Small film studios and workshops keep asking us for one robot they can share: camera moves one day, handling parts the next. I'd like a six-axis collaborative robot arm on a stand that rolls, with a frame at its end for a camera. Plan on 1,500 a year and a build cost under €7,000, not counting the camera or the control cabinet.

It should carry 10 kg at the tool, work out to 1.2 m from the shoulder and put the tool 1.9 m above the floor. Every joint should turn at least 150° either way and manage 120°/s. Keep the whole thing, camera included, under 95 kg, and the stand within 900 mm across so it goes through doors. Workshops are dusty and wet, so IP54. Customers can drill the floor where it works hard. With only the camera on, it should also work standing loose, and slower is fine there. When it's fixed down, operators want to take the camera frame in both hands and lead it, pulling with up to 80 N.

It has to run off the cabinet we already have: 48 V behind a slow 30 A fuse, CAN bus, about 500 W in normal work. After a stop the cabinet cuts the power within 0.6 s, and the arm must not drop what it holds. The tool face is ISO 9409-1-50-4-M6, so people can use their own grippers. The camera is a mirrorless one with lens and focus motor, 1.3 kg together, on a 1/4-inch tripod thread. Its lens sits 38 mm above the base and its widest ring is 120 mm across. Accessories go on the usual 15 mm rods, 60 mm apart.

**Design reasoning**

## What 10 kg does to each joint

Links of 647 and 600.5 mm and a wrist offset of 102.5 mm reach 1,350 mm. At the required 1.2 m the elbow is still bent by about 57°, so the arm can move outward as well as sideways.

The load's centre lies beyond the tool face, which is 94 mm from J5. With the centre 45 mm out, the worst lever from J2 is 647 + 600.5 + √(102.5² + 139²) = 1,420 mm. The load alone then asks 10 × 9.81 × 1.42 = 139 N·m, and the arm's own weight about as much again.

| Joint | Asked, N·m | Lasting / peak, N·m | Brake holds, N·m |
|---|---|---|---|
| J1 | no weight; about 33 kg·m² to swing | 281 / 433 | 555 |
| J2 | 276 (estimate) | 281 / 433 | 555 |
| J3 | 128 (estimate) | 140 / 204 | 263 |
| J4 | 19 (estimate) | 35 / 70 | 55 |
| J5 | 10 × 9.81 × 0.139 = 13.6, and about 0.4 for J6 and the tool unit | 14 / 36 | 28 |
| J6 | 10 × 9.81 × 0.045 = 4.4, with the centre 45 mm to the side | 14 / 36 | 28 |

J2 and J5 have almost nothing to spare in lasting torque. Acceleration comes out of the peak.

## Choices that weight and cost decide

| Question | Chosen | Rejected, and why |
|---|---|---|
| Reducer | strain wave, 101:1 | Planetary stages with 3 arcmin of backlash let the tool wander 1,420 × 0.00087 = 1.2 mm |
| Joint sizes | four sizes of one design | The shoulder's size at the elbow adds about 5.1 kg at 0.647 m, or 32 N·m. J2 would need 308 and has 281 |
| Links | extruded tube with turned ends | Cast arms need a die and core for each link, which works against the €7,000 |
| Upper tube | 106 × 4 mm | A 78 × 3 mm tube lets 10 kg sink about 1.4 mm from this link's bending, against 0.4 mm |
| Collision sensing | motor current | Six torque sensors work against the cost aim |
| Stability | floor anchors for hard work | Ballast against J2's peak needs 433 / (9.81 × 0.25) = 177 kg in all |

The forearm lies 123.5 mm beside the upper arm, so it can fold past with 31.5 mm between the tubes.

## One hollow joint, repeated six times

From output to cap come the flange, reducer, bearing plate, frameless motor, brake, carrier, encoders and drive board. The reducer's crossed roller bearing carries the link. At J2, 4.3 N·m × 101 × 0.7 gives 304 N·m, so the reducer sets the limit, not the motor. At 150°/s the rotor turns at 2,525 rpm.

A tube fixed to the output runs through the rotor shaft. It shields the wires and turns the output encoder. Each joint's twist, at most 175° either way, is spread along this tube, so the arm's own wires need no hose outside.

Against dust and splashes each moving seam has a lip seal behind an acetal ring. Rubber bands close the screw gaps, and each cap squeezes a foam gasket from 2 to 1.35 mm.

## Holding on when the 48 V goes

J1 to J3 have bought spring-applied disc brakes on the rotor. At the shoulder 5.5 N·m × 101 = 555 N·m, twice the loaded arm's weight. The upper limit, 6.6 × 101 = 667 N·m, stays below the reducer's 841 N·m of shock.

The wrist joints have only 9.6 mm between motor and rear bearing. Even with a 3.5 mm pocket in the carrier, as in the large joints, that is too little for a brake 15 mm thick. There a sprung pin drops between the arms of a steel star, which slips between friction washers at 28 or 55 N·m and so spares the reducer.

## Joining links without reaching inside

Screws stand loose in the port. The mating flange passes over their heads, twists 10° or 12°, and a thin spanner tightens them from the side. At the shoulder, friction holds 12 × 6,500 N × 0.15 × 0.064 m = 749 N·m, 12% above the brake's 667. A torque spanner's preload can stray by more, so the least grip is to be worked out, and the faces may need a friction shim. A radial screw locks the twist.

Tube ends are bonded over 50 and 40 mm, with two cross pins each. The pins lie parallel to the joint axes, on the neutral line when the arm lifts.

## A stand that rolls, and when it tips

With the tool held level, the arm on the floor would reach only 163 + 1,350 = 1,513 mm up. A 607 mm pedestal raises that to 2,120 mm.

The feet stand 354 mm out, so the tipping edge is 250 mm from the column's axis. With 10 kg the weight resists 90.5 × 9.81 × 0.25 = 222 N·m against 276: it tips. So the feet are bored for M8 floor anchors. The controller must allow heavier loads, full speed and leading by hand only when switches at the feet feel the anchors. At the brake's 667 N·m two anchors share (667 − 222) / 0.5 m, about 0.45 kN each.

With the camera alone it is about 173 N·m against 204. That stands while still, but J2 and J3 must keep to about 30°/s and 140°/s², an estimate still to be tested: such braking uses up about all of the 31 N·m between. J1 needs a limit too, still to be worked out: at 150°/s the stretched arm pulls outward with 173 / 9.81 × 2.62² = 121 N, 0.77 m up, or 93 N·m. The upper arm also hangs 197 mm beside J1's axis, which the 173 leaves out and these limits must count. And a hand on a handle, 1.5 m out and 0.77 m up, tips it by pulling outward and down with (204 − 173) / √(1.25² + 0.77²) = 21 N. The feet must pull out once parked, far enough for all this; how far is to be worked out.

On the castors the edge lies only 227 × cos 45° − 18 = 142 mm out, where the weight resists 83 × 9.81 × 0.142 = 116 N·m against 173. So the arm must be folded before the stand rolls, in a pose still to be chosen.

## The camera frame

Two bars and two handles, 240 mm apart, surround the camera. An 8 mm riser lifts the lens's 120 mm ring 0.8 mm clear of the rods. A turned adapter seats the frame in the standard tool face, and a dowel keys it to within about 0.4°.

A pull of 80 N at a handle acts 229 mm from J5: 18 N·m, plus about 5 for the camera. That is below the brake's 28 and the peak of 36, but above the lasting 14, so pulls must be short.

## Supply and wires

Four wires run from board to board: 48 V and a CAN pair. Normal work draws 500 / 48 = 10.4 A. AWG10 runs to the elbow, AWG16 along the forearm behind 8 A, and AWG20 through the wrist behind 6.3 A.

## Materials and processes at 1,500 a year

| Pieces | Material | Process and what it asks |
|---|---|---|
| Housings, elbow | aluminium A356 | gravity die cast round sand cores, which form the wire ways; each housing's main bores are cut in one chucking |
| Caps | PC-ABS | injection moulded, 2.5° draft |
| Flanges, plates, carriers, cable tubes | aluminium 6061-T6 | turned, then drilled or milled |
| Rotor shafts | 42CrMo4 | turned, milled, bearing seats ground |
| Arm tubes | aluminium 6063-T6 | extruded, ends bored true |
| Bands, seam seals | NBR | cut from tube; pressed |
| Cover rings | acetal | turned |
| Pedestal | steel S235 | laser cut and sawn, welded, powder coated |
| Camera frame | aluminium 6061-T6 | flat bars laser cut, round pieces turned, rod clamp milled |

Reducers, motors, disc brakes, solenoids, encoders, bearings, castors and feet are bought.

## Building it and getting back in

Rotor, front bearing and plate go into the housing as one cartridge. The reducer follows from the front; carrier, brake, encoders and board go in from the rear. Each joint leaves the bench with its wires threaded.

The arm is then coupled upward from the base, most wires are connected under the caps, and the caps are closed before the camera frame goes on. With a cap off, a wrist brake is freed by pulling its pin, a disc brake by 48 V on its plug. A tube and its two flanges are reamed together and stay a set, so they are replaced as one.

## Check against the brief

| Target | Verdict |
|---|---|
| 10 kg | not shown yet, even when anchored and with the load's centre within 45 mm of the middle of the face: by estimate only 2% is to spare at J2, 9% at J3 and none at J5, so the arm's parts are to be weighed and lasting torque tested; missed beyond that, so J5 must take J4's 35 N·m module, which also bears long pulls. At full stretch J2 does not: its 5 N·m to spare carry only 0.4 kg more at the wrist, and a long pull with the camera asks 173 + 80 × 1.5 = 293. So the controller keeps such loads and pulls within the 1.2 m asked, where J2 and J3 are to be worked out again |
| 1.2 m reach, 1.9 m height | met: 1.35 m and 2.12 m |
| ±150° | missed at J2, met by the bare arm's other joints: software allows ±175°, but J2 can bring the elbow onto the stand, over a foot's knob from about 148°. A column 48 mm taller would lift the elbow clear, but the camera frame, swung down, can still strike a knob, so column and feet are to be worked out together. Until then software must stop J2 at 145°, where the elbow passes 770 − 647 × cos 35° − 62 − 158 = 20 mm above the knob, and slow it over the 31° before, lest a power cut run the elbow into the stand. From about 170° the elbow meets the column itself, so with a taller column too J2 must stop soon after 150°, and slow likewise. With the forearm folded, J4 meets J2 at 170°. Missed in some poses with the camera frame on: it reaches 149 mm from J6's axis, and J4's housing can lie 102.5 − 45 = 57.5 mm away, so the controller stops it with 100 mm still between them, room for a hand |
| 120°/s | met when anchored: 150°/s at J1 to J3, 180°/s at the wrist; with the full load to be tested |
| Under 95 kg | 83 kg by estimate; to be weighed |
| 900 mm stand | met: 786 mm over the feet, which must keep within 900 mm pushed in once they pull out |
| IP54 | to be tested |
| Camera, standing loose | missed: it holds still by calculation, but 21 N from a hand tips it until the feet pull out; J1's speed limit is to be worked out, and all the limits tested. A power cut while the arm moves at full stretch can tip it too, since a brake of 555 N·m stops it far harder than the 31 N·m to spare allow: the feet's reach must be worked out for that as well, then tested |
| 80 N pull | torque met for short pulls, anchored; missed for long ones until J5 has its larger module; how easily it follows the hand is to be tested |
| No drop | holding met by the arm; the worst stop at the shoulder may run about 31° on the brake alone, to be tested. The tool's 24 V goes too, so a gripper must hold without power |
| 48 V, 30 A fuse, CAN | 48 V and CAN met; bursts of 2 kW would draw 42 A for seconds, above the board terminals' 32 A and the base socket's 40 A, so the controller caps the arm at 30 A; the cap, the slow fuse and the speed left are to be tested |
| 500 W | to be tested |
| Tool face, rods, tripod thread | met: standard pattern; 15.2 mm bores at 60 mm; 4.6 mm of thread in the camera. The lens ring's 0.8 mm of air to the rod is to be checked on the first frames |
| €7,000 | not costed yet, so quotes are needed before release; tube links, laser-cut bars, shared joint design and sensing by current serve it |

Two further risks remain. Contact force in a collision is to be measured, since current senses it only coarsely. At 120°/s and 1.42 m the tool does 3 m/s, so the controller keeps every point of arm, tool and load to 0.25 m/s unless the site's fence or scanner, set far enough out for the 31° run, reports nobody near. The elbow's thick screw rings may hold shrinkage, so the first castings are to be cut open.

Feet that pull out, their switches, the taller column, J2's stop and J5's larger module are not in the model that follows yet, nor in the 83 kg. They are still to be designed, and hold up its release. Is less than 150° acceptable where the camera frame meets the arm?

design.py (build123d, millimetres) builds the pieces and their assembly, and ends with product, the parts list, where each made piece names the folder of its shop programs. Its other words: bodies: what moves as one, the first standing still; joins: how the copies of a body hold; joints: a tree, each at 0 in the pose drawn; stops: copies that meet at the end of a range; couples: gears, screws, belts and cables; order: each copy with the way it comes from, and how far; show: about six seconds of the product at work; yearly: how many are made in a year; spec: the ratings, loads, sizes and flows of such a product; drives: what moves each axis; tools: tool points with their payload; harnesses: wires and cables with their ends, holds and runs, cut to length; tolerances: datums, sizes and fits that matter, by piece. Part 1 of 4:

FILE: design.py
"""I10 six-axis collaborative arm on its wheeled pedestal, with a camera cage at the tool flange."""

import functools
import math
from collections import defaultdict
from types import SimpleNamespace

from build123d import *


# Skeleton
SHOULDER_HEIGHT = 163  # mounting face to J2
SHOULDER_OFFSET = 197  # J1 to the upper arm
UPPER_ARM = 647  # J2 to J3
ELBOW_OFFSET = 123.5  # upper arm back to the forearm
FOREARM = 600.5  # J3 to J4
WRIST_OFFSET = 127.8  # forearm to J5
WRIST_LENGTH = 102.5  # J4 to J6
TOOL_LENGTH = 94  # J5 to the tool face
TRAVEL = 175  # each axis, either side of its zero
RATIO = 101  # flexspline of 200 teeth held, circular spline of 202 driven
POSE = {"J1": -22, "J2": -10, "J3": -122, "J4": -51.5, "J5": 82.5, "J6": -32}  # from the upright zero pose

# Joint modules, by reducer size. A module's z runs from its output to its cap, its x through the side port.
MODULES = {
    "size": (14, 17, 25, 32),
    "family": ("small", "small", "large", "large"),
    "barrel": (77, 90, 120, 154),  # housing's diameter
    "neck": (73, 86, 114, 146),  # port's diameter
    "front": (46.5, 57, 66, 87),  # port's axis to the housing's front rim
    "port": (46.5, 55, 71, 97),  # joint's axis to the port's rim
    "rim": (29, 34, 47, 59),  # port's axis to the middle of the slanted rim
    "top": (58, 61, 73, 95),  # port's axis to the cap's top
    "blend": (4, 5.5, 5.5, 10),  # fillet between barrel and port
    "swoosh": (20, 22, 24, 30),  # front rim to the crest of the wavy step
    "wall": (3, 3.5, 4, 4.5),
    "gap": (9.5, 10, 11, 13),  # seam between two housings
    "recess": (5, 5, 6, 8),  # depth of the port's centring recess
    "groove": (4, 4, 5, 6),  # spanner gap behind the flange's plate
    "groove_d": (53, 66, 89, 117),
    "screw": (3, 3, 4, 5),  # thread of coupling, reducer and carrier screws
    "coupling_pcd": (61, 74, 99, 128),
    "coupling_n": (10, 10, 12, 12),
    "coupling_length": (12, 12, 16, 20),
    "port_ring": (22, 26, 36, 44),  # inside of the port's central ring
    "cap_wall": (2.5, 2.5, 3, 3),
    "cap_edge": (4, 5, 6, 8),
    "bead": (4, 4, 5, 7),  # height of the bead round the cap
    "post_pcd": (61, 72, 100, 132),  # cap standoffs and carrier screws
    "post": (30, 30, 35, 50),  # length of the cap standoffs
    "reducer_d": (70, 80, 110, 142),  # hat-type strain wave unit
    "reducer_length": (23.5, 26.5, 34, 42),
    "reducer_pcd": (64, 74, 102, 132),
    "reducer_n": (8, 12, 12, 12),
    "reducer_screw": (25, 30, 35, 45),
    "spline_d": (50, 60, 85, 110),  # circular spline
    "spline_width": (6, 6.5, 10, 14),
    "spline_pcd": (44, 54, 77, 100),
    "spline_n": (8, 16, 16, 16),
    "spline_screw": (20, 20, 25, 35),
    "brim": (2.5, 3, 3.5, 4),  # flexspline's flange
    "plate": (3.5, 5, 5, 8),  # bearing plate
    "stator_d": (50, 60, 85, 115),  # frameless motor
    "stator_bore": (35, 43, 63, 87),
    "stator_rim": (1.6, 1.8, 2.2, 2.8),
    "stack": (14, 10, 23, 25),
    "stack_end": (-1.5, 1, 1, 9),
    "winding": (4, 4.5, 5.5, 6.5),
    "rotor_bore": (26, 33, 51, 72),
    "slots": (18, 18, 18, 24),
    "poles": (20, 20, 20, 28),
    "throat": (48, 57, 82, 111),  # bore behind the stator, which centres the carrier
    "motor_torque": (0.42, 0.5, 2.4, 4.3),  # N m
    "motor_amps": (3.5, 4.2, 15, 27),  # wound for a back EMF of 38, 38, 42 and 42 V at full speed
    "motor_wire": ("AWG22", "AWG22", "AWG14", "AWG10"),
    "motor_grams": ((113, 49), (140, 54), (464, 191), (921, 367)),
    "reducer_grams": (410, 570, 1310, 2940),
    "flange_ring": (37, 46, 67, 86),  # bores of the O-rings that shut the grease room
    "plate_ring": (57, 67, 93, 121),
    "drive": ("Small", "Small", "Large", "Heavy"),  # board, grommet and wire bush
    "wire_hole": (3.2, 3.2, 4.2, 6.8),  # of bush and grommet, which grip the four wires
    "brake_strip": (0.2, 0.25, None, None),  # of the pin brake's spring
    "brake_force": (33, 65, None, None),  # N: the star slips at 28 and 55 N m of the joint, between rated and peak
    "brake_d": (None, None, 78, 98),  # spring-applied disc brake
    "brake_torque": (None, None, (2.6, 3.1), (5.5, 6.6)),  # N m, least and most: twice the loaded arm's weight, and under the reducer's 369 and 841 N m of shock
    "brake_grams": (None, None, 270, 520),
    "rated": (14, 35, 140, 281),  # N m: the lesser of the reducer's average limit and motor x ratio x 0.7
    "peak": (36, 70, 204, 433),
    "speed": (180, 180, 150, 150),
}

# Deep groove ball bearings: bore, outside, width, outside of the inner ring, grams
BEARINGS = {"6700": (10, 15, 4, 11.4, 2), "6703": (17, 23, 4, 18.8, 4), "6803": (17, 26, 5, 19.9, 8), "6805": (25, 37, 7, 28.8, 22)}

# What two module sizes share
FAMILIES = {
    "bearing": ("6803", "6805"),  # of the rotor shaft
    "tube_bearing": ("6700", "6703"),  # of the cable tube, beside the output encoder
    "seal_d": (23, 32),
    "seal_width": (3, 4),
    "brake_length": (9.6, 12.2),  # rotor seat to the rear bearing
    "carrier": (8, 10),  # thickness
    "carrier_screw": (10, 16),
    "tube_d": (11, 18),
    "tube_bore": (7, 14),
    "hub_d": (34, 42),
    "hub_boss": (16, 24),
    "hub_pcd": (26, 34),
    "hub_sink": (0.3, 0),  # the small hub lies opposite a port's central ring: it stands back, so that the coupling seats on the flange alone
    "encoder_d": (26, 38),
    "reader_radius": (18, 25),  # reader's screws
    "board_d": (66, 104),
    "board_hole": (10, 14),
    "board_pcd": (50, 84),
    "terminal_x": ((17, -22), (22, -38)),  # 48 V terminals toward the port and toward the cable tube
    "bus_at": (((24, 9.5), (-22, 8.5)), ((37, 11), (-22, 12))),
    "brake_at": ((18.5, 15.5), (33, 24)),
    "encoder_at": ((-14, 23), (-28, 23)),
    "motor_y": (-8.5, -16.8),
    "sensor_at": ((13.3, -17), (17, -40)),  # socket of the winding's thermistor
    "way": (11, 18),  # width of the wire ways
    "rib": (3.2, 4),
}

# Pin brake of the wrist joints
STAR_SEAT, STAR_ROOT, STAR_TIP, STAR = 20, 32, 45, 2
STAR_ARMS = 3  # at full speed a gap stays open for 5.4 ms, in which the plunger's spring throws it through the star
WASHER_D, WASHER, WASHER_FLAT, BACKING = 28, 1, 0.7, 0.5  # friction washers, the depth of the flat that drives them, and the backing ring
BRAKE_FREE, BRAKE_HEIGHT, BRAKE_WAVES, BRAKE_TURNS = 4.5, 2, 4, 3  # wave spring: 0.3 off in the stack is a tenth of its force
CIRCLIP, CIRCLIP_GROOVE = 1.2, 19  # DIN 471
PIN_D, PIN_RADIUS, PIN_GAP, STROKE = 3, 19.5, 0.8, 3  # plunger
SOLENOID_D, SOLENOID_LENGTH, SOLENOID_NOSE = 11, 13, 5
TAIL_D, KNOB_D, KNOB, KNOB_HEIGHT = 2.5, 5, 2.5, 12.5  # the plunger's tail and its head over the drive board, by which a hand frees the brake

# Disc brake of base, shoulder and elbow
BRAKE_WIDTH, BRAKE_BORE, BRAKE_POCKET = 15, 48, 3.5  # its magnet lies in a pocket of the carrier, round the bearing's boss
BRAKE_PLATE, BRAKE_DISC, BRAKE_AIR, BRAKE_MAGNET = 2, 2, 0.2, 8.5
DISC_HUB_D, DISC_HUB = 52, 6
SQUARE, SQUARE_D, SQUARE_LENGTH, SQUARE_PLAY = 38, 46, 7, 0.1  # the disc floats on a square of the rotor shaft, and passes over the rear bearing
BRAKE_ANGLES, BRAKE_TAPPED = (110, 230, 350), 7
BRAKE_LEAD_RADIUS, BRAKE_LEAD_HOLE, BRAKE_GROMMET = 31, 8, 8  # its leads leave by a grommet, which stands through the carrier

SLANT = 14  # of the rear rim
CAP_DRAFT = 2.5
FACET_SLOPE, FACET_FROM = 14, 0.2  # the cap's top falls toward the port, from this share of the barrel on
GASKET, GASKET_GAP = 2, 1.35  # closed-cell foam, free and fitted
BAND_SQUEEZE = 1  # a band is this much wider than its gap, and smaller in the bore than its seat
RING_GAP, RING_LIP = 0.35, 1.7  # running gap of the cover ring; width of the lip that stops it and seats the seam's seal
SEAL_STRETCH = 0.5  # of that seal on its seat
CORD, CORD_GROOVE, CORD_DEPTH = 1, 1.3, 0.75  # O-rings, and the width and depth of their grooves
SWOOSH_DEPTH, SWOOSH_LOW = 0.7, 2.5  # wavy step round the barrel's front
LIP = 0.8  # flare of the rear rim
SLIP, WIDE_SLIP = 0.03, 0.07  # play of a close fit and of an easy one
PRESS = 0.01  # of the journals in their bearings, and of the shaft in the wave generator
CENTRING, RETAINED = 0.01, 0.02  # play of the ground H6/h5 fits that centre the reducer, and of a ring set in retaining compound
BOND = 0.08  # play of a bonded seat
LEAD = 0.5  # lead-in chamfer
EDGE_BREAK = 0.5  # chamfer on cut edges that a hand meets
PILOT = 2  # depth of the circular spline in the flange
SPIGOT = 3  # of the carrier
HUB, HUB_PILOT = 3, 4  # depth of the recess for the cable tube's hub, and length of its pilot
BUSH, BUSH_MOUTH, BUSH_PRESS = 4, 0.8, 0.08  # wire bush: length, chamfer and interference
LINER, LINER_PRESS, LINER_PROUD = 0.5, 0.12, 2  # the cable tube's liner: wall, interference and length out of the rear mouth
KEY, KEY_LENGTH, KEY_DEPTH, KEY_HUB_DEPTH = 3, 10, 1.8, 1.4  # DIN 6885 A
PRELOAD_SPRING = 1.4  # working height
SNAP, SNAP_WIDTH, SNAP_DEPTH = 1.2, 1.75, 0.4  # the snap rings that locate the front bearing, and the depth of their grooves
GROOVE_PLAY = 0.1  # a ring's groove is this much wider than the ring
SNAP_LAND, SEAL_WEB = 1.3, 2  # of the bearing plate: behind its ring, and between bearing and seal
SQUEEZE = 0.1  # the wave springs are drawn this far into what they press
ENCODER_RING, ENCODER_CLEAR, ENCODER_GAP = 3, 0.5, 0.5
ENCODER_SCREW_ANGLE, TUBE_SCREW_ANGLE, KEY_ANGLE = 200, 0, 235  # set screws of the motor's ring and the output's, and the side that is free for their key
ENCODER_TRAVEL, TUBE_FLAT, TUBE_FLAT_WIDTH = 1.2, 0.2, 4  # the output's ring can be set so far either way; the flat takes its screw's mark
LOCK_FLAT, PLATEAU = 0.25, 0.5  # depth of the flat under a lock screw; height of the step on a wrist cap
BOARD, BOARD_POST = 1.6, 18
PEG_AHEAD, PEG_D, PLUG_PITCH = 7.18, 1.7, 2.5  # Molex Nano-Fit headers
HEAT_BRIDGE, HEAT_PAD, HEAT_Y = (62, 10, 15), (62, 6, 2.5), -31  # under the large board's transistors
HEAT_SCREWS = [(-11.5, 0), (11.5, 0)]
CAP_ANGLES = (60, 180, 300)
BOARD_ANGLES = (90, 210, 330)
CARRIER_ANGLES = (45, 135, 225, 315)
COIL_ANGLE, READER_ANGLE, READER_SPREAD, LEAD_ANGLE = 30, 150, 28, 270
TRIPOD = 6.35  # 1/4-20 UNC
CLEARANCE = {2: 2.4, 2.5: 2.9, 3: 3.4, 4: 4.5, 5: 5.5, 6: 6.6, 10: 11}
PITCH = {2: 0.4, 2.5: 0.45, 3: 0.5, 4: 0.7, 5: 0.8, 6: 1, TRIPOD: 1.27, 8: 1.25, 10: 1.5, 16: 2, 20: 1}
HEAD = {2: 3.8, 2.5: 4.5, 3: 5.5, 4: 7, 5: 8.5, 6: 10, TRIPOD: 9.5, 10: 16}  # socket cap screws
COUNTERBORE = {3: 6, 4: 8, 5: 9.5}
HEXAGON = {3: (5.5, 2), 4: (7, 2.8), 5: (8, 3.5), 6: (10, 4)}  # ISO 4017: across flats, height
WASHERS = {3: (3.2, 7, 0.5), 4: (4.3, 9, 0.8), 5: (5.3, 10, 1), 6: (6.4, 12, 1.6), 10: (10.5, 20, 2)}  # ISO 7089: bore, outside, thickness


def module_sizes(column):
    """One column of the tables, and the levels along z that follow from it."""
    s = SimpleNamespace(**{k: v[column] for k, v in MODULES.items()}, **{k: v[column // 2] for k, v in FAMILIES.items()})
    s.journal, s.bearing_d, s.bearing_width = BEARINGS[s.bearing][:3]
    s.tube_seat, s.bridge_bore, s.bridge = BEARINGS[s.tube_bearing][:3]
    s.cam_seat, s.tip_d, s.tip_seal_d, s.shaft_bore = s.journal - 1, s.tube_d + 4, s.tube_d + 10, s.tube_d + 1
    s.spigot_d = s.neck - 4
    s.lip_d = s.spigot_d + 0.8
    s.notch = WASHERS[s.screw][1] + 0.5
    s.flange_plate = s.recess + 1
    s.band = s.groove + 2
    s.seat = s.port - s.recess
    s.twist = 120 / s.coupling_n
    s.lock_angle = -100 / s.coupling_n
    s.lock = 2.5 if s.family == "small" else 3
    s.tapped = s.coupling_length - s.flange_plate + 4 * PITCH[s.screw]
    s.pitch_d = round(s.size * 2.54, 1)
    s.room_d = s.barrel - 2 * s.wall
    s.face_z = -(s.front + s.gap + s.recess)
    s.hub_face_z = s.face_z + s.hub_sink
    s.collar_z = -s.front - 0.5
    s.lip_z = s.collar_z - RING_LIP
    s.spline_z = s.collar_z - PILOT
    s.tip_z = s.spline_z - s.seal_width + 0.5
    s.race_z = s.spline_z + s.spline_width + 1
    s.plate_z = s.spline_z + s.reducer_length
    s.shoulder_z = s.plate_z + s.plate
    s.bearing_end = s.shoulder_z - SNAP_LAND - SNAP
    s.bearing_z = s.bearing_end - s.bearing_width
    s.seal_z = s.bearing_z - SEAL_WEB - s.seal_width
    s.cam_z = s.spline_z + 1
    s.set_screw_z = s.cam_z + s.spline_width + 3
    s.cam_end = s.set_screw_z + 3
    s.stack_z = s.stack_end - s.stack
    s.brake_z = s.stack_end + s.winding + 0.5
    s.clip_z = s.brake_z + 2 * WASHER + STAR + BRAKE_HEIGHT + BACKING
    s.carrier_z = s.brake_z + s.brake_length
    s.magnet_z = s.carrier_z + BRAKE_POCKET
    s.deck_z = s.carrier_z + s.carrier
    s.shaft_end = s.deck_z + 1 + ENCODER_RING
    s.reader_z = s.shaft_end + ENCODER_GAP
    s.ground_d = s.journal + PRESS
    s.ring_z = s.reader_z + BOARD + ENCODER_GAP
    s.bridge_z = s.ring_z + ENCODER_RING + ENCODER_CLEAR
    s.tube_end = s.bridge_z + s.bridge
    s.board_z = s.deck_z + BOARD_POST
    s.post_z = s.deck_z + s.post
    s.spline_head_z = s.face_z + s.screw + 1
    s.carrier_head_z = s.deck_z - s.screw - 0.5
    s.reducer_tapped = s.race_z + s.reducer_screw - s.shoulder_z + 4 * PITCH[s.screw]
    s.carrier_tapped = s.carrier_z + s.carrier_screw - s.carrier_head_z + 4 * PITCH[s.screw]
    s.sleeve_r = s.stator_d / 2 + s.wall
    return s


S14, S17, S25, S32 = (module_sizes(column) for column in range(4))
FLARED_PORT = WRIST_OFFSET - S17.front - S17.gap  # J5's port widens to take the size 17 flange of J4
FLARE_FROM, FLARE_TO = 43, 51

# Links
UPPER_TUBE, UPPER_WALL = 106, 4
FORE_TUBE, FORE_WALL = 78, 3
CLIP, CLIP_REACH, CLIP_EYES = 4, 14, {UPPER_TUBE: 7, FORE_TUBE: 4}  # cable clips inside the tubes
TUBE_LAPS = {UPPER_TUBE: 50, FORE_TUBE: 40}  # bonded length
TUBE_SKIM, GLUE_GAP = 1, 0.15  # what boring takes out of the tubes' ends, and the spigots' play there
TUBE_PINS, TUBE_PIN_LENGTH, PIN_PRESS = {UPPER_TUBE: 6, FORE_TUBE: 5}, 10, 0.02  # they clock and lock the flanges, flush under the paint
PIN_ANGLES, PIN_SPACING = {UPPER_TUBE: 0, FORE_TUBE: 180}, 18  # on the side of the elbow's cap
SHOULDER_FLARE, ELBOW_FLARE, FOREARM_FLARE = (8, 20), (8, 14), (4, 8)  # straight rim, curved length
ELBOW_OUTLET, ELBOW_WALL = 63, 4.5  # J3's axis to the outlet's rim
ELBOW_INLET = ELBOW_OFFSET - S25.front - S25.gap
ELBOW_BULGE = (1, 1.03, 1.08, 1.05, 1)  # outer curve, against a quarter ellipse
ELBOW_BORES = (86, 62)

# Base
BASE_D, BASE_FLANGE, BASE_BODY, BASE_STEP = 220, 18, 149, 3
BASE_BORE = 112
BASE_HEIGHT = SHOULDER_HEIGHT - S32.front - S32.gap
BASE_PCD, BASE_TURN = 185, -10
DOWEL_TIGHT, DOWEL_FREE = 7.97, 8.05  # reamed for 8 m6 dowels
BOLT_ANGLES, DOWEL_ANGLES = (45, 135, 225, 315), (90, 270)
COVER_D, COVER_PCD, COVER, COVER_RECESS = 136, 124, 2, 5
BLOCK, BLOCK_EDGE, BLOCK_FROM, BLOCK_TO, BLOCK_BORE, BLOCK_HOLES = 30, 4, 72, 107, 18, 22
BLOCK_Z = BASE_FLANGE + 0.5 + BLOCK / 2
SOCKET_FLANGE, SOCKET_BACK, PLUG_LENGTH = 2.5, 10, 68

# Tool unit, z = 0 at the tool face: ISO 9409-1-50-4-M6
TOOL_D, TOOL_PILOT, TOOL_PILOT_HEIGHT, TOOL_RECESS, TOOL_PCD, TOOL_DOWEL = 74, 63, 6, 31.5, 50, 6
TOOL_BODY, TOOL_ROOM, TOOL_LEDGE, TOOL_WELL, TOOL_FLOOR = 27, 52, 13.5, 38, 9.5  # its inside
TOOL_RING = TOOL_LENGTH - S14.front - S14.gap - TOOL_BODY
TOOL_RING_BORE, TOOL_RING_SPIGOT, TOOL_TAPPED = 48, 1.5, 11.2
TOOL_BOARD_D, TOOL_BOARD_PCD, TOOL_BOARD_ANGLES = 50, 44, (90, 270)
INSULATOR = 0.5  # between the board and its ledge
TOOL_BOARD_Z = TOOL_LEDGE + INSULATOR
TOOL_PLUG_X = -16.5
TOOL_PLUG_PEGS = [(TOOL_PLUG_X + PEG_AHEAD, side * PLUG_PITCH / 2) for side in (-1, 1)]
TOOL_SOCKET_Z, TOOL_SOCKET_FLAT, TOOL_SOCKET_PITCH, TOOL_CLOCKING = 20, 36, 1, 180  # M8 x 1 connector

# Pedestal
PLATE_Z, FOOT_PLATE, MOUNT_Z, TOP_DISC = 70, 15, 607, 20
COLUMN_D, COLUMN_WALL = 180, 8
ANCHOR_BORE = 9  # through each levelling foot, for an M8 floor anchor
TOP_DISC_BORE = 110  # vents the welded column
ARM_TIP, ARM_WIDTH, WAIST, FOOT_RADIUS, STAND_TURN = 378, 56, 172, 354, 20
CASTOR_RADIUS, CASTOR_HOLES, CASTOR_WHEEL, CASTOR_TRAIL = 227, (55, 36), 50, 18
CASTOR_SWIVELS = (0, 0, 10, 190)
FOOT_D, FOOT_PAD, FOOT_STUD, KNOB_Z = 78, 7, 138, 116

# Camera cage, z = 0 at the tool face
HANDLE_XS, BAR_WIDTH, TOP_BAR, BOTTOM_BAR = (-132, 108), 34, 6, 8
ADAPTER, ADAPTER_SPIGOT, ADAPTER_BORE = 4, 4, 20
ADAPTER_PLAY = 0.1  # of the spigot in the tool face: it takes up the 0.04 by which the dowel's distance strays either way
HANDLE, HANDLE_D, HANDLE_HEAD, HANDLE_CORE = 136, 30, 31, 22
SPANNER_HOLE, SPANNER_DEPTH, SPANNER_DROP, SPANNER_ANGLE = 4, 5, 25, 200  # for a pin spanner, in the handle's head
GRIP_D, GRIP_WAIST, GRIP_FINGERS, GRIP_HEEL = 33, 29, 4, 13
GRIP_BORE = HANDLE_CORE - 1
BARREL_NUT, BARREL_NUT_D, BARREL_NUT_DROP = 39, 10, 12
CAGE_ROOF = -ADAPTER - TOP_BAR
CAGE_FLOOR = CAGE_ROOF - HANDLE
RISER, RISER_X, RISER_SCREWS = (70, 34, 8), -5, 28
ROD_CLAMP, ROD_D, ROD_SPACING, ROD_DROP, CLAMP_WINDOW = (86, 16, 28), 15, 60, 11, (38, 15)  # 15 mm LWS rods
ROD_BORE = ROD_D + 0.2
CAMERA_Z, LENS_HEIGHT, LENS_X = CAGE_FLOOR + RISER[2], 38, -9
TRIPOD_DEPTH, TRIPOD_SCREW = 8.5, 22.2

# Pins of the boards' sockets
MOTOR_NETS, BRAKE_NETS, SENSOR_NETS = ["U", "V", "W"], ["COIL", "BRAKE"], ["TWINDING", "GND"]
ENCODER_NETS = ["+3V3", "GND", "SCK", "MISO", "CS1", "CS2"]
TOOL_NETS = ["+24V", "GND", "DI1", "DI2", "DO1", "DO2", "AI1", "AI2"]

UP = (Align.CENTER, Align.CENTER, Align.MIN)
DOWN = (Align.CENTER, Align.CENTER, Align.MAX)


# Sketches and features that several pieces share

def polar(radius, angle):
    return radius * math.cos(math.radians(angle)), radius * math.sin(math.radians(angle))


def on_circle(pcd, angles):
    return [polar(pcd / 2, a) for a in angles]


def evenly(count, shift=0.0):
    """Angles of a screw circle, shifted by a share of its pitch."""
    return [(k + shift) * 360 / count for k in range(count)]


def corners(profile):
    """(radius, z) points of a closed profile given as (diameter, z) or (diameter, z, chamfer)."""
    plain, points = [Vector(p[0] / 2, p[1]) for p in profile], []
    for k, p in enumerate(plain):
        if len(profile[k]) > 2:
            points += [p + (q - p).normalized() * profile[k][2] for q in (plain[k - 1], plain[(k + 1) % len(plain)])]
        else:
            points.append(p)
    return [(p.X, p.Y) for p in points]


def half_section(profile):
    with BuildSketch(Plane.XZ) as section:
        with BuildLine():
            Polyline(corners(profile), close=True)
        make_face()
    return section.sketch


def turned(profile):
    with BuildPart() as piece:
        revolve(half_section(profile), Axis.Z)
    return piece.part


def ring(outer, inner, height, z=0):
    return turned([(inner, z), (outer, z), (outer, z + height), (inner, z + height)])


def circles(plane, points, d):
    with BuildSketch(plane) as sketch:
        with Locations(points):
            Circle(d / 2)
    return sketch.sketch


def drill(plane, points, d, depth):
    """Holes from a plane, along its normal or, with a negative depth, against it."""
    extrude(circles(plane, points, d), depth, mode=Mode.SUBTRACT)


def countersink(plane, points, screw):
    """Seats for ISO 10642 heads in the face whose outward normal is the plane's."""
    with Locations([plane.location * Pos(*p) for p in points]):
        Cone(0, 1.12 * screw, 1.12 * screw, align=DOWN, mode=Mode.SUBTRACT)


def cove(start, end, radius):
    """Hollows a turned piece's slope to an arc between two (radius, z) points."""
    with BuildSketch(Plane.XZ) as section:
        with BuildLine():
            RadiusArc(start, end, radius)
            Polyline(end, (start[0], end[1]), start)
        make_face()
    revolve(section.sketch, Axis.Z, mode=Mode.SUBTRACT)


def flutes(plane, d, count, width, length):
    """Grooves along a knob, a grip ring or a small pinion."""
    with BuildSketch(plane) as grooves:
        with PolarLocations(d / 2, count, 180 / count):
            Rectangle(1.6 * width, width)
    extrude(grooves.sketch, length, mode=Mode.SUBTRACT)


def level(z):
    return Plane.XY.offset(z)


def radial(radius, angle, z):
    """Plane on a round face, its normal pointing outward."""
    return Plane((*polar(radius, angle), z), x_dir=(0, 0, 1), z_dir=(*polar(1, angle), 0))


def coupling_points(s):
    return on_circle(s.coupling_pcd, evenly(s.coupling_n))


def reducer_points(s):
    return on_circle(s.reducer_pcd, evenly(s.reducer_n, 0.5))


def spline_points(s):
    return on_circle(s.spline_pcd, evenly(s.spline_n, 0.5))


def lock_plane(s, diameter):
    return radial(diameter / 2, s.lock_angle, s.recess / 2)


def lock_seat(s, seat, outside):
    """The flat on a port's rim that the lock screw's head bears on."""
    return Plane(seat * lock_plane(s, outside - 2 * LOCK_FLAT).location)


def cut_port(s, seat, outside=None):
    """Female half of a coupling on its seat plane: centring recess, screw circle and the lock screw's flat and hole."""
    mouth = s.spigot_d + 2 * LEAD
    add(seat * turned([(0, 0), (s.spigot_d, 0), (s.spigot_d, s.recess - LEAD), (mouth, s.recess), (0, s.recess)]), mode=Mode.SUBTRACT)
    drill(seat, coupling_points(s), s.screw, -s.tapped)
    flat = lock_seat(s, seat.location, outside or s.neck)
    drill(flat, [(0, 0)], HEAD[s.lock] + 1, 1)
    drill(flat, [(0, 0)], CLEARANCE[s.lock], -4)


def bayonet_slots(s):
    """Notches that pass the heads with their washers, and the curved slots that the shanks are twisted into."""
    with BuildSketch() as slots:
        for a in evenly(s.coupling_n):
            with BuildLine(mode=Mode.PRIVATE):
                path = CenterArc((0, 0), s.coupling_pcd / 2, a, s.twist)
            SlotArc(path, CLEARANCE[s.screw])
            SlotCenterPoint(polar(s.coupling_pcd / 2 + 4, a + s.twist), polar(s.coupling_pcd / 2, a + s.twist), s.notch)
    return slots.sketch


def cut_bayonet(s, z):
    """Male half of a coupling whose face lies at z."""
    extrude(Pos(0, 0, z) * bayonet_slots(s), s.flange_plate, dir=(0, 0, 1), mode=Mode.SUBTRACT)
    drill(Plane(Pos(0, 0, z) * lock_plane(s, s.spigot_d).location), [(0, 0)], s.lock, -6.5)


def coupling_plate(s, z):
    """Outer profile of a coupling's plate and spanner groove, from its face at z."""
    d, back = s.spigot_d - WIDE_SLIP, z + s.flange_plate
    return [(d, z, LEAD), (d, back), (s.groove_d, back), (s.groove_d, back + s.groove), (d, back + s.groove)]


# Housings

def slant(s, rise=0.0):
    """Plane of the rear rim, which stands highest beside the port."""
    return Plane(Pos(0, 0, s.rim + rise) * Rot(0, -SLANT, 0))


def slant_section(s, rise, d):
    with BuildSketch(slant(s, rise)) as section:
        Ellipse(d / 2 / math.cos(math.radians(SLANT)), d / 2, rotation=180)
    return section.sketch


def port_seat(x):
    return Plane((x, 0, 0), x_dir=(0, 0, 1), z_dir=(1, 0, 0))


def swoosh(s):
    """The thin sleeve by which the barrel steps in ahead of its wavy line."""
    low, r = SWOOSH_LOW - s.front, s.barrel / 2 + 0.5
    with BuildPart() as sleeve:
        with BuildSketch(Plane.XZ):
            with BuildLine():
                Bezier((-r, low - 0.5), (0, 2 * (s.swoosh - s.front) - low + 0.5), (r, low - 0.5))
                Polyline((r, low - 0.5), (r, low - 10), (-r, low - 10), (-r, low - 0.5))
            make_face()
        extrude(amount=r, both=True)
        Cylinder(s.barrel / 2 - SWOOSH_DEPTH, 2 * s.barrel, rotation=(0, 0, 180), mode=Mode.SUBTRACT)
        Cylinder(r - 0.2, 2 * s.barrel, mode=Mode.INTERSECT)
    return sleeve.part


def housing_skin(s, flared=False, stock=0.0):
    """Solid outside of a T-housing, with stock on its three machined rims."""
    with BuildPart() as skin:
        Cylinder(s.barrel / 2, 2 * s.barrel, rotation=(0, 0, 180))
        extrude(circles(port_seat(0), [(0, 0)], s.neck), s.barrel)
        fillet(skin.edges().filter_by(GeomType.BSPLINE), s.blend)
        loft([slant_section(s, -s.bead, s.barrel - 0.6), slant_section(s, 2, s.barrel + 3 * LIP)])
        split(bisect_by=slant(s, stock), keep=Keep.BOTTOM)
        if flared:
            add(port_seat(0) * turned([(0, FLARE_FROM), (s.neck, FLARE_FROM), (S17.neck, FLARE_TO), (S17.neck, s.barrel), (0, s.barrel)]))
        split(bisect_by=level(-s.front - stock))
        split(bisect_by=port_seat((FLARED_PORT if flared else s.port) + stock), keep=Keep.BOTTOM)
        add(swoosh(s), mode=Mode.SUBTRACT)
    return skin.part


def housing_bore(s):
    """Reducer seat, stator seat, throat and the room of the electronics."""
    return [(0, -s.front), (s.reducer_d + 2 * LEAD, -s.front), (s.reducer_d, LEAD - s.front), (s.reducer_d, s.shoulder_z),
            (s.stator_d + BOND, s.shoulder_z, LEAD), (s.stator_d + BOND, s.stack_end), (s.throat, s.stack_end),
            (s.throat, s.carrier_z), (s.room_d, s.carrier_z), (s.room_d, s.top), (0, s.top)]


def port_pockets(s, mate, reach):
    """Cored pockets between the port's rings, ribs and screw bosses, down to the wall of the barrel."""
    outer = s.spigot_d / 2 - 1.5
    middle = s.coupling_pcd / 2 - 2.6 * s.screw
    floor = polar(s.post_pcd / 2, CARRIER_ANGLES[0])[0] + 1.5 * s.screw
    front, rear = s.shoulder_z + s.reducer_tapped + s.wall, s.carrier_z - s.wall
    with BuildPart() as pockets:
        with BuildSketch(port_seat(floor)) as plan:
            Circle(outer)
            for r in (middle, s.port_ring / 2):
                Circle(r + s.rib, mode=Mode.SUBTRACT)
                Circle(r)
            with PolarLocations(s.port_ring / 2 + 1, mate.coupling_n):
                Rectangle(outer, s.rib, align=(Align.MIN, Align.CENTER), mode=Mode.SUBTRACT)
            with PolarLocations(middle + 1, mate.coupling_n):
                Rectangle(outer, 2.4 * s.screw, align=(Align.MIN, Align.CENTER), mode=Mode.SUBTRACT)
            fillet([v for v in plan.vertices() if math.hypot(v.X, v.Y) > s.port_ring / 2 + 1], s.rib / 2)
        extrude(amount=reach - floor)
        add(turned([(0, -s.barrel), (s.barrel - 1, -s.barrel), (s.barrel - 1, front), (2 * s.sleeve_r, front), (2 * s.sleeve_r, rear),
                    (s.barrel, rear), (s.barrel, s.barrel), (0, s.barrel)]).rotate(Axis.Z, 180), mode=Mode.SUBTRACT)
        with BuildSketch(port_seat(s.sleeve_r + 0.2)):  # wire way from the middle of the port to the board
            with Locations(((middle + s.rib + 0.5) / 2, 0)):
                RectangleRounded(middle + s.rib + 0.5, s.way, 3)
        extrude(amount=reach - s.sleeve_r - 0.2)
    return pockets.part


def lead_pocket(s):
    """Cored way for the stator's leads: a groove through seat and shoulder in which they slide in, and a pocket in which they rise past the brake."""
    inner = s.throat / 2 - 5
    with BuildPart() as pocket:
        for outer, start in ((s.reducer_d / 2 - 3, s.shoulder_z - 2), (s.room_d / 2 - 1, s.stack_end + 0.5)):
            with BuildSketch(level(start)):
                with PolarLocations((inner + outer) / 2, 1, LEAD_ANGLE):
                    RectangleRounded(outer - inner, s.way, 3)
            extrude(amount=s.carrier_z + 3.5 - start)
    return pocket.part


def housing(s, flared=False):
    mate, rim = (S17, FLARED_PORT) if flared else (s, s.port)
    with BuildPart() as case:
        add(housing_skin(s, flared))
        add(turned(housing_bore(s)).rotate(Axis.Z, 180), mode=Mode.SUBTRACT)
        add(port_pockets(s, mate, rim), mode=Mode.SUBTRACT)
        add(lead_pocket(s), mode=Mode.SUBTRACT)
        cut_port(mate, port_seat(rim - mate.recess))
        drill(level(s.shoulder_z), reducer_points(s), s.screw, s.reducer_tapped)
        drill(level(s.carrier_z), on_circle(s.post_pcd, CARRIER_ANGLES), s.screw, -s.carrier_tapped)
    return case.part


# Caps

def cap_body(s, inset=0.0):
    """Tapered drum with a rounded edge and, at the wrist, a facet toward the port; with an inset, the room inside it."""
    taper, low = math.tan(math.radians(CAP_DRAFT)), s.rim - s.barrel / 4
    radius = s.barrel / 2 - inset
    with BuildPart() as drum:
        with Locations(Pos(0, 0, low) * Rot(0, 0, 180)):
            Cone(radius + (s.rim - low) * taper, radius - (s.top - inset - s.rim) * taper, s.top - inset - low, align=UP)
        if s.family == "small":
            split(bisect_by=Plane(Pos(FACET_FROM * s.barrel, 0, s.top) * Rot(0, FACET_SLOPE, 0)).offset(-inset), keep=Keep.BOTTOM)
        fillet([e for e in drum.edges() if e.geom_type != GeomType.LINE and e.center().Z > s.rim], s.cap_edge - inset)
    return drum.part


def cap_outside(s):
    """Solid outside of a cap, running on below its rim: bead, screw wells, and a stepped top or, on the large ones, a ribbed one."""
    bead_d = s.barrel * 1.015 + 1.6
    with BuildPart() as outside:
        add(cap_body(s))
        loft([slant_section(s, -1, bead_d), slant_section(s, s.bead, bead_d - 0.6), slant_section(s, s.bead + 2.5, s.barrel - 3)], ruled=True)
        if s.family == "small":
            with BuildSketch(level(s.top)):
                Circle(s.post_pcd / 2 + 1)
                split(bisect_by=Plane.YZ.offset(FACET_FROM * s.barrel - 0.2), keep=Keep.BOTTOM)
            extrude(amount=PLATEAU)
        with Locations([(*p, s.post_z + s.cap_wall) for p in on_circle(s.post_pcd, CAP_ANGLES)]):
            Cone(3.1, 3.4, 12, align=UP, mode=Mode.SUBTRACT)
        if s.family == "large":
            field = s.post_pcd / 2 - 6
            with BuildSketch(level(s.top)):
                for x in range(-6 * int(field / 6 - 0.3), int(field) - 1, 6):
                    with Locations((x, 0)):
                        SlotOverall(2 * math.sqrt(field**2 - x**2), 2.5, rotation=90)
            extrude(amount=-0.5, mode=Mode.SUBTRACT)
    return outside.part


def cap_room(s):
    """The room under a cap, less the three bosses that stand on the standoffs."""
    with BuildPart() as room:
        add(cap_body(s, s.cap_wall))
        with BuildSketch(level(s.post_z)):
            for a in CAP_ANGLES:
                SlotCenterPoint(polar(s.post_pcd / 2 + 7, a), polar(s.post_pcd / 2, a), 6.2 + 1.3 * s.cap_wall)
        extrude(amount=12, taper=-1.5, mode=Mode.SUBTRACT)
    return room.part


def cap_rim(s):
    return slant(s).offset(GASKET_GAP)


def cap(s):
    with BuildPart() as lid:
        add(cap_outside(s))
        add(cap_room(s), mode=Mode.SUBTRACT)
        split(bisect_by=cap_rim(s))
        drill(level(s.post_z), on_circle(s.post_pcd, CAP_ANGLES), CLEARANCE[3], s.cap_wall)
    return lid.part


def gasket_axes(s):
    """Half axes of the gasket's outer and inner ellipse."""
    return [(r / math.cos(math.radians(SLANT)), r) for r in (s.barrel / 2 + LIP, s.room_d / 2)]


def gasket(s):
    outer, inner = gasket_axes(s)
    with BuildPart() as seal:
        with BuildSketch():
            Ellipse(*outer)
            Ellipse(*inner, mode=Mode.SUBTRACT)
        extrude(amount=GASKET)
    return seal.part


# Output side of a module

def flange_profile(s):
    floor = s.spline_z - s.seal_width
    return [(s.hub_d + 0.4, s.face_z), *coupling_plate(s, s.face_z), (s.spigot_d - WIDE_SLIP, s.lip_z), (s.lip_d, s.lip_z), (s.lip_d, s.collar_z, 0.3),
            (s.spline_d, s.collar_z, 0.3), (s.spline_d, s.spline_z), (s.tip_seal_d, s.spline_z, 0.3), (s.tip_seal_d, floor), (s.hub_boss, floor),
            (s.hub_boss, s.face_z + HUB, LEAD), (s.hub_d + 0.4, s.face_z + HUB)]


def hub_points(s):
    return on_circle(s.hub_pcd, evenly(4))


def cut_cord_groove(bore, z):
    add(ring(bore + 2 * CORD_GROOVE, bore, CORD_DEPTH, z), mode=Mode.SUBTRACT)


def output_flange(s):
    screws = spline_points(s)
    with BuildPart() as flange:
        revolve(half_section(flange_profile(s)), Axis.Z)
        cut_bayonet(s, s.face_z)
        drill(level(s.face_z), screws, CLEARANCE[s.screw], s.spline_z - s.face_z)
        drill(level(s.face_z), screws, COUNTERBORE[s.screw], s.spline_head_z - s.face_z)
        drill(level(s.face_z + HUB), hub_points(s), 3, 7)
        cut_cord_groove(s.flange_ring, s.spline_z - CORD_DEPTH)
    return flange.part


def cover_ring_profile(s):
    """Pressed on the flange, and shut in between its lip and the band; its skirt shields the seam's seal."""
    bore, width, rebate = s.spigot_d - WIDE_SLIP - 0.08, s.gap - s.band - RING_GAP, s.lip_d + 3.8
    outside, shoulder = s.neck + 2.5, s.lip_z - (s.face_z + s.recess + s.band)
    return [(bore, 0), (outside, 0), (outside, width, 0.3), (rebate, width), (rebate, shoulder), (bore, shoulder, 0.15)]


def seam_seal_profile(s):
    """Greased lip seal on the flange, drawn free: the housing's front rim bends it back by 0.3."""
    bore, rim = s.lip_d - SEAL_STRETCH, -s.front - s.lip_z
    return [(bore, 0), (bore + 2.2, 0), (bore + 2.2, 1), (bore + 3.8, rim - 0.2), (bore + 2.4, rim + 0.3), (bore, 1)]


def band(s):
    return ring(s.neck + 1, s.spigot_d - BAND_SQUEEZE, s.band + BAND_SQUEEZE)


def tube_profile(s):
    """Hub, pilot, and the seat on which encoder ring and bearing slide; all run true to one another."""
    pilot, seat, bush = s.hub_boss - RETAINED, s.tube_seat - RETAINED, s.tube_bore + 3
    hub_z, neck_z, seat_z = s.face_z + HUB, s.face_z + HUB + HUB_PILOT, s.ring_z - ENCODER_TRAVEL
    return [(bush, s.hub_face_z, 0.3), (s.hub_d, s.hub_face_z, 0.3), (s.hub_d, hub_z), (pilot, hub_z), (pilot, neck_z, LEAD), (s.tube_d, neck_z), (s.tube_d, seat_z),
            (seat, seat_z), (seat, s.tube_end, 0.3), (s.tube_bore, s.tube_end), (s.tube_bore, s.face_z + BUSH), (bush, s.face_z + BUSH)]


def tube_flat(s):
    return radial(s.tube_seat / 2 - TUBE_FLAT, TUBE_SCREW_ANGLE, s.ring_z + ENCODER_RING / 2)


def cable_tube(s):
    with BuildPart() as tube:
        revolve(half_section(tube_profile(s)), Axis.Z)
        drill(level(s.face_z), hub_points(s), CLEARANCE[3], HUB)
        countersink(-level(s.hub_face_z), hub_points(s), 3)
        with BuildSketch(tube_flat(s)):
            Rectangle(TUBE_FLAT_WIDTH, s.tube_seat)
        extrude(amount=1, mode=Mode.SUBTRACT)
    return tube.part


def wire_bush_profile(s):
    outer = s.tube_bore + 3 + BUSH_PRESS
    return [(s.wire_hole, 0, BUSH_MOUTH), (outer, 0), (outer, BUSH, 0.3), (s.wire_hole, BUSH, BUSH_MOUTH)]


def liner_length(s):
    return round(s.tube_end - s.face_z - BUSH + LINER_PROUD)


def liner(s):
    return ring(s.tube_bore + LINER_PRESS, s.tube_bore - 2 * LINER, liner_length(s))


# Bought strain wave unit, hidden in the housing; drawn without its teeth and rollers

def raceway(s, grow):
    """Seam between the rings of the crossed roller bearing, with the rollers' vee."""
    d, end = s.spline_d + 2 + grow, s.plate_z - s.brim
    middle, vee = (s.race_z + end) / 2, s.size / 8
    return [(d, middle - vee), (d + 2 * vee, middle), (d, middle + vee)]


def roller_outer(s):
    seam, end = raceway(s, 0.2), s.plate_z - s.brim
    with BuildPart() as race:
        revolve(half_section([(seam[0][0], s.race_z), *seam, (seam[0][0], end), (s.reducer_d - CENTRING, end), (s.reducer_d - CENTRING, s.race_z)]), Axis.Z)
        drill(level(s.race_z), reducer_points(s), CLEARANCE[s.screw], s.reducer_length)
    return race.part


def roller_inner(s):
    seam, start, end = raceway(s, 0), s.spline_z + s.spline_width, s.plate_z - s.brim - 0.5
    with BuildPart() as race:
        revolve(half_section([(seam[0][0], start), *seam, (seam[0][0], end), (s.pitch_d + 2, end), (s.pitch_d + 2, start)]), Axis.Z)
        drill(level(start), spline_points(s), s.screw, 3 * s.screw)
    return race.part


def circular_spline(s):
    with BuildPart() as spline:
        add(ring(s.spline_d - CENTRING, s.pitch_d + 0.4, s.spline_width, s.spline_z))
        chamfer(spline.faces().sort_by(Axis.Z)[0].edges(), LEAD)
        drill(level(s.spline_z), spline_points(s), CLEARANCE[s.screw], s.spline_width)
    return spline.part


def flexspline(s):
    d, brim_d = s.pitch_d, s.reducer_pcd - 2.5 * s.screw
    with BuildPart() as hat:
        revolve(half_section([(d - 1, s.cam_z), (d, s.cam_z), (d, s.plate_z - 1.5), (brim_d, s.plate_z - 1.5), (brim_d, s.plate_z - s.brim),
                              (s.reducer_d - CENTRING, s.plate_z - s.brim), (s.reducer_d - CENTRING, s.plate_z, LEAD), (brim_d, s.plate_z),
                              (brim_d, s.plate_z - 1), (d - 1, s.plate_z - 1)]), Axis.Z)
        drill(level(s.race_z), reducer_points(s), CLEARANCE[s.screw], s.reducer_length)
    return hat.part


def set_screw_planes(s, radius):
    return [radial(radius, a, s.set_screw_z) for a in (0, 90)]


def key_plane(s):
    """Floor of the keyway in the large shafts."""
    return radial(s.cam_seat / 2 - KEY_DEPTH, 180, (s.cam_z + s.cam_end) / 2)


def wave_generator(s):
    bore, d, back = s.cam_seat, s.pitch_d - 1.4, s.cam_z + s.spline_width
    with BuildPart() as cam:
        revolve(half_section([(bore, s.cam_z), (d, s.cam_z, LEAD), (d, back, LEAD), (bore + 8, back), (bore + 8, s.cam_end), (bore, s.cam_end, 0.2)]), Axis.Z)
        for plane in set_screw_planes(s, bore / 2 + 4):
            drill(plane, [(0, 0)], 4, -5)
        if s.family == "large":
            with BuildSketch(key_plane(s)):
                Rectangle(s.cam_end - s.cam_z, KEY + SLIP)
            extrude(amount=KEY_DEPTH + KEY_HUB_DEPTH, mode=Mode.SUBTRACT)
    return cam.part


# Motor, shaft, bearings and brake

def snap_groove(d, root, face, side, width=SNAP):
    """Profile of the groove for the ring that lies on that side (1 or -1) of a bearing's face, in rising order."""
    low, high = sorted((face - GROOVE_PLAY * side, face + width * side))
    return [(d, low), (root, low), (root, high), (d, high)]


def snap_ring(outer):
    with BuildPart() as snap:
        with BuildSketch():
            Circle(outer / 2)
            Circle(outer / 2 - SNAP_WIDTH, mode=Mode.SUBTRACT)
            Rectangle(outer, 4, align=(Align.MIN, Align.CENTER), mode=Mode.SUBTRACT)
        extrude(amount=SNAP)
    return snap.part


def shaft_ring(s):
    return snap_ring(s.journal + 2 * (SNAP_WIDTH - SNAP_DEPTH))


def bore_ring(s):
    return snap_ring(s.bearing_d + 2 * SNAP_DEPTH)


def bearing_plate_profile(s):
    """The bearing comes from the motor's side and the seal from the reducer's; the web between them passes the shaft's snap ring."""
    d, seat, web, web_z = s.reducer_d - CENTRING, s.bearing_d + CENTRING, s.seal_d - 1.5, s.bearing_z - SEAL_WEB
    return [(s.seal_d, s.seal_z, 0.3), (s.bearing_d + 6, s.seal_z, LEAD), (s.bearing_d + 6, s.plate_z), (d, s.plate_z), (d, s.shoulder_z, LEAD),
            (seat, s.shoulder_z, 0.3), *snap_groove(seat, s.bearing_d + 2 * SNAP_DEPTH, s.bearing_end, 1)[::-1], (seat, s.bearing_z),
            (web, s.bearing_z), (web, web_z), (s.seal_d, web_z)]


def bearing_plate(s):
    with BuildPart() as plate:
        revolve(half_section(bearing_plate_profile(s)), Axis.Z)
        drill(level(s.plate_z), reducer_points(s), CLEARANCE[s.screw], s.plate)
        cut_cord_groove(s.plate_ring, s.plate_z)
    return plate.part

def brake_seat(s):
    """The shaft between rotor and rear bearing: the blank of the disc's square, or the star's seat with its circlip groove."""
    if s.family == "large":
        top = s.brake_z + SQUARE_LENGTH
        return [(SQUARE_D, s.brake_z), (SQUARE_D, top, 1), (s.journal + 2.5, top), (s.journal + 2.5, s.carrier_z)]
    d = STAR_SEAT - SLIP
    return [(d, s.brake_z), *snap_groove(d, CIRCLIP_GROOVE, s.clip_z, 1, CIRCLIP), (d, s.carrier_z, 0.7)]


def shaft_profile(s):
    """Its tip runs in the output flange's seal, which keeps the grease out of the bore."""
    bore, cam, end, seat, stop = s.shaft_bore, s.cam_seat + PRESS, s.cam_seat - SLIP, s.rotor_bore - BOND, s.stack_z - 2
    return [(bore, s.tip_z, 0.3), (s.tip_d, s.tip_z, LEAD), (s.tip_d, s.cam_z), (cam, s.cam_z, 0.2), (cam, s.cam_end),
            (s.ground_d, s.cam_end, 0.2), *snap_groove(s.ground_d, s.journal - 2 * SNAP_DEPTH, s.bearing_z, -1), (s.ground_d, s.bearing_end),
            (s.journal + 2.5, s.bearing_end), (s.journal + 2.5, stop - 2), (s.rotor_bore + 2, stop - 2), (s.rotor_bore + 2, stop), (seat, stop),
            (seat, s.brake_z, LEAD), *brake_seat(s),
            (s.ground_d, s.carrier_z), (s.ground_d, s.deck_z + 1, 0.2), (end, s.deck_z + 1), (end, s.shaft_end, 0.3), (bore, s.shaft_end, LEAD)]


def flat_radius(s):
    return s.cam_seat / 2 - 0.5


WASHER_FLAT_RADIUS = STAR_SEAT / 2 - WASHER_FLAT
HUB_HOLE, HUB_HOLES = 9, on_circle(57, evenly(16))  # they lighten the largest rotor's hub


def rotor_hub(s):
    return s.brake_z - s.stack_z + 4


def rotor_shaft(s):
    with BuildPart() as shaft:
        revolve(half_section(shaft_profile(s)), Axis.Z)
        with BuildSketch(*set_screw_planes(s, flat_radius(s))):  # flats for the wave generator's set screws
            Rectangle(5, 12)
        extrude(amount=1, mode=Mode.SUBTRACT)
        if s.family == "large":
            with BuildSketch(key_plane(s)):
                SlotOverall(KEY_LENGTH, KEY)
            extrude(amount=KEY, mode=Mode.SUBTRACT)
            with BuildSketch(level(s.brake_z)):
                Circle(SQUARE_D / 2 + 1)
                Rectangle(SQUARE, SQUARE, mode=Mode.SUBTRACT)
            extrude(amount=SQUARE_LENGTH, mode=Mode.SUBTRACT)
        else:
            with BuildSketch(radial(WASHER_FLAT_RADIUS, 0, (s.brake_z + s.carrier_z) / 2)):
                Rectangle(s.brake_length, STAR_SEAT)
            extrude(amount=1, mode=Mode.SUBTRACT)
        if s is S32:
            drill(level(s.brake_z), HUB_HOLES, HUB_HOLE, -rotor_hub(s))
    return shaft.part


def make_parallel_key():
    with BuildPart() as key:
        with BuildSketch():
            SlotOverall(KEY_LENGTH, KEY)
        extrude(amount=KEY)
        chamfer(key.faces().filter_by(Axis.Z).edges(), 0.2)
    return key.part


def stator(s):
    outer, inner = s.stator_d - 2 * s.stator_rim, s.stator_bore + 2.6
    low, high = s.stack_z - s.winding, s.stack_end + s.winding
    with BuildPart() as wound:
        revolve(half_section([(inner, low, 1), (outer, low, 1), (outer, s.stack_z), (s.stator_d, s.stack_z), (s.stator_d, s.stack_end, 0.4),
                              (outer, s.stack_end), (outer, high, 1), (inner, high, 1), (inner, s.stack_end), (s.stator_bore, s.stack_end),
                              (s.stator_bore, s.stack_z), (inner, s.stack_z)]), Axis.Z)
        with BuildSketch(level(s.stack_z)):  # slot mouths
            with PolarLocations(s.stator_bore / 2, s.slots, 5):
                Rectangle(2, 1.2)
        extrude(amount=s.stack, mode=Mode.SUBTRACT)
    return wound.part


def magnet_rotor(s):
    d = s.stator_bore - 1.2
    with BuildPart() as rotor:
        revolve(half_section([(s.rotor_bore, s.stack_z - 2, LEAD), (d, s.stack_z - 2), (d, s.stack_end + 2), (s.rotor_bore, s.stack_end + 2)]), Axis.Z)
        with BuildSketch(level(s.stack_z - 2)):  # gaps between the magnets
            with PolarLocations(d / 2, s.poles, 5):
                Rectangle(3, 0.5)
        extrude(amount=s.stack + 4, mode=Mode.SUBTRACT)
    return rotor.part


def ball_track(number, grow):
    """Seam between a ball bearing's rings; the balls are drawn as a rib on the inner one."""
    w, d = BEARINGS[number][2], BEARINGS[number][3] + grow
    return [(d, 0), (d, 0.25 * w), (d + 0.5 * w, 0.5 * w), (d, 0.75 * w), (d, w)]


def inner_ring(number):
    bore, _, width = BEARINGS[number][:3]
    return turned([(bore, 0, 0.3), *ball_track(number, 0), (bore, width, 0.3)])


def outer_ring(number):
    _, outside, width = BEARINGS[number][:3]
    return turned([(outside, 0, 0.3), *ball_track(number, 0.1), (outside, width, 0.3)])


def shaft_seal(d, outside, w):
    coat = outside + 0.2
    return turned([(d, 0.3), (d + 1.6, 0.3), (d + 2.4, w - 1), (outside - 2, w - 1), (outside - 2, 0), (coat, 0, 0.3), (coat, w), (d + 1, w), (d, 1)])


def o_ring(bore):
    with BuildPart() as cord:
        Torus((bore + CORD) / 2, CORD / 2)
    return cord.part


def wave_spring(outer, inner, height, strip=0.3, waves=3, turns=1):
    """Its waves are drawn as flat crests and troughs at the working height, its turns as rings crest to crest."""
    span, rise = 81 / waves, height / turns
    with BuildPart() as spring:
        add(ring(outer, inner, height))
        for k in range(turns + 1):
            with BuildSketch(level(k * rise)):
                for a in evenly(waves, (k + 1) / 2):
                    Polygon((0, 0), polar(outer, a - span), polar(outer, a + span), align=None)
                Circle(inner / 4, mode=Mode.SUBTRACT)
            extrude(amount=rise - strip, both=True, mode=Mode.SUBTRACT)
    return spring.part


def brake_spring(s):
    return wave_spring(WASHER_D, STAR_SEAT + 0.3, BRAKE_HEIGHT + SQUEEZE, s.brake_strip, BRAKE_WAVES, BRAKE_TURNS)


def make_small_friction_washer():
    """The flat in its bore makes it turn with the shaft, so that only the star slips."""
    with BuildPart() as washer:
        with BuildSketch():
            Circle(WASHER_D / 2)
            with BuildSketch(mode=Mode.SUBTRACT):
                Circle(STAR_SEAT / 2 + 0.1)
                split(bisect_by=Plane.YZ.offset(WASHER_FLAT_RADIUS + 0.05), keep=Keep.BOTTOM)
        extrude(amount=WASHER)
    return washer.part


def make_small_brake_star():
    with BuildPart() as star:
        with BuildSketch() as plan:
            Circle(STAR_ROOT / 2)
            with PolarLocations(STAR_ROOT / 2, STAR_ARMS):
                Rectangle(STAR_TIP - STAR_ROOT, 1.5 * PIN_D)
            fillet(plan.vertices(), STAR / 2)
            Circle(STAR_SEAT / 2 + 0.15, mode=Mode.SUBTRACT)
        extrude(amount=STAR)
    return star.part


def make_small_circlip():
    r = CIRCLIP_GROOVE / 2
    with BuildPart() as clip:
        with BuildSketch():
            with Locations((-0.5, 0)):
                Circle(1.22 * r)
            with Locations((r + 1.6, 0)):
                RectangleRounded(4.4, 11, 1.5)
            Circle(r, mode=Mode.SUBTRACT)
            with Locations((r, 0)):
                Rectangle(12, 3.6, mode=Mode.SUBTRACT)
            with Locations((r + 1.8, 3.6), (r + 1.8, -3.6)):
                Circle(1, mode=Mode.SUBTRACT)
        extrude(amount=CIRCLIP)
    return clip.part


def brake_points(s):
    return on_circle(s.brake_d - 6, BRAKE_ANGLES)


def disc_brake(s):
    """End plate on three sleeves, armature and magnet; drawn released, as it is under power, and without its coil and springs."""
    low, pole, bore = s.magnet_z - BRAKE_WIDTH, s.magnet_z - BRAKE_MAGNET, DISC_HUB_D + 2
    armature = low + BRAKE_PLATE + BRAKE_DISC + BRAKE_AIR
    with BuildPart() as brake:
        revolve(half_section([(bore, armature), (s.brake_d - 2, armature), (s.brake_d - 2, pole), (s.brake_d, pole), (s.brake_d, s.magnet_z, LEAD),
                              (BRAKE_BORE, s.magnet_z, LEAD), (BRAKE_BORE, pole), (bore, pole)]), Axis.Z)
        extrude(circles(level(low), [(-x, -y) for x, y in brake_points(s)], 5), pole - low)
        add(ring(s.brake_d, bore, BRAKE_PLATE, low))
        drill(level(s.magnet_z), brake_points(s), 3, -BRAKE_TAPPED)
        extrude(circles(level(s.magnet_z), [polar(BRAKE_LEAD_RADIUS, COIL_ANGLE)], BRAKE_LEAD_HOLE - 1), BRAKE_GROMMET, taper=5)
    return brake.part


def brake_disc(s):
    """Lined on both faces, on a steel hub with a square bore."""
    low = s.magnet_z - BRAKE_WIDTH
    with BuildPart() as disc:
        extrude(circles(level(low), [(0, 0)], DISC_HUB_D), DISC_HUB)
        extrude(circles(level(low + BRAKE_PLATE + BRAKE_AIR / 2), [(0, 0)], s.brake_d - 12), BRAKE_DISC)
        with BuildSketch(level(low)):
            Circle(SQUARE_D / 2 + 0.2)
            Rectangle(SQUARE + SQUARE_PLAY, SQUARE + SQUARE_PLAY, mode=Mode.INTERSECT)
        extrude(amount=DISC_HUB, mode=Mode.SUBTRACT)
        chamfer(disc.faces().sort_by(Axis.Z)[0].inner_wires()[0].edges(), LEAD)
    return disc.part


def carrier_room(s):
    """Diameter of the recess on the motor's side, which clears the disc brake or the circlip."""
    return s.brake_d + 1 if s.family == "large" else WASHER_D + 2


def carrier_profile(s):
    low, seat, spring = s.carrier_z - SPIGOT, s.bearing_d + 0.01, s.carrier_z + s.bearing_width + PRELOAD_SPRING
    return [(carrier_room(s), low), (s.throat - WIDE_SLIP, low, LEAD), (s.throat - WIDE_SLIP, s.carrier_z), (s.room_d - 2, s.carrier_z), (s.room_d - 2, s.deck_z, 0.3),
            (s.journal + 4, s.deck_z), (s.journal + 4, spring), (seat, spring), (seat, s.carrier_z, LEAD), (carrier_room(s), s.carrier_z)]


def carrier_notches(s):
    """Angle and root radius of the notches for the bus wires and the motor's leads."""
    return [(0, s.sleeve_r - 1), (LEAD_ANGLE, s.sleeve_r - 1)]


def reader_points(s):
    return on_circle(2 * s.reader_radius, (READER_ANGLE - READER_SPREAD, READER_ANGLE + READER_SPREAD))


def carrier_threads(s):
    """Through threads for cap standoffs, board standoffs, encoder reader, and the heat bridge or the solenoid."""
    own = (3, [(x, HEAT_Y) for x, _ in HEAT_SCREWS]) if s.family == "large" else (SOLENOID_NOSE, [polar(PIN_RADIUS, COIL_ANGLE)])
    return [(3, on_circle(s.post_pcd, CAP_ANGLES)), (2.5, on_circle(s.board_pcd, BOARD_ANGLES)), (2.5, reader_points(s)), own]


def carrier(s):
    with BuildPart() as deck:
        revolve(half_section(carrier_profile(s)), Axis.Z)
        with BuildSketch(level(s.carrier_z)):
            for angle, root in carrier_notches(s):
                SlotCenterPoint(polar(root + s.way / 2 + 10, angle), polar(root + s.way / 2, angle), s.way)
        extrude(amount=s.carrier, mode=Mode.SUBTRACT)
        drill(level(s.carrier_z), on_circle(s.post_pcd, CARRIER_ANGLES), CLEARANCE[s.screw], s.carrier)
        drill(level(s.carrier_head_z), on_circle(s.post_pcd, CARRIER_ANGLES), COUNTERBORE[s.screw], s.carrier)
        for thread, points in carrier_threads(s):
            drill(level(s.deck_z), points, thread, -s.carrier - SPIGOT)
        if s.family == "large":
            add(ring(carrier_room(s), BRAKE_BORE - WIDE_SLIP, BRAKE_POCKET, s.carrier_z), mode=Mode.SUBTRACT)
            drill(level(s.deck_z), brake_points(s), CLEARANCE[3], -s.carrier)
            countersink(level(s.deck_z), brake_points(s), 3)
            drill(level(s.deck_z), [polar(BRAKE_LEAD_RADIUS, COIL_ANGLE)], BRAKE_LEAD_HOLE, -s.carrier)
    return deck.part


def solenoid(s):
    """Tubular solenoid, z = 0 on the carrier; its threaded nose guides the plunger."""
    nose, guide, chamber = -s.carrier - SPIGOT, PIN_D + 0.06, PIN_D + 3
    return turned([(guide, nose), (SOLENOID_NOSE, nose, 0.4), (SOLENOID_NOSE, 0), (SOLENOID_D, 0), (SOLENOID_D, SOLENOID_LENGTH, LEAD),
                   (guide, SOLENOID_LENGTH), (guide, 9), (chamber, 9), (chamber, 5 - STROKE), (guide, 5 - STROKE)])
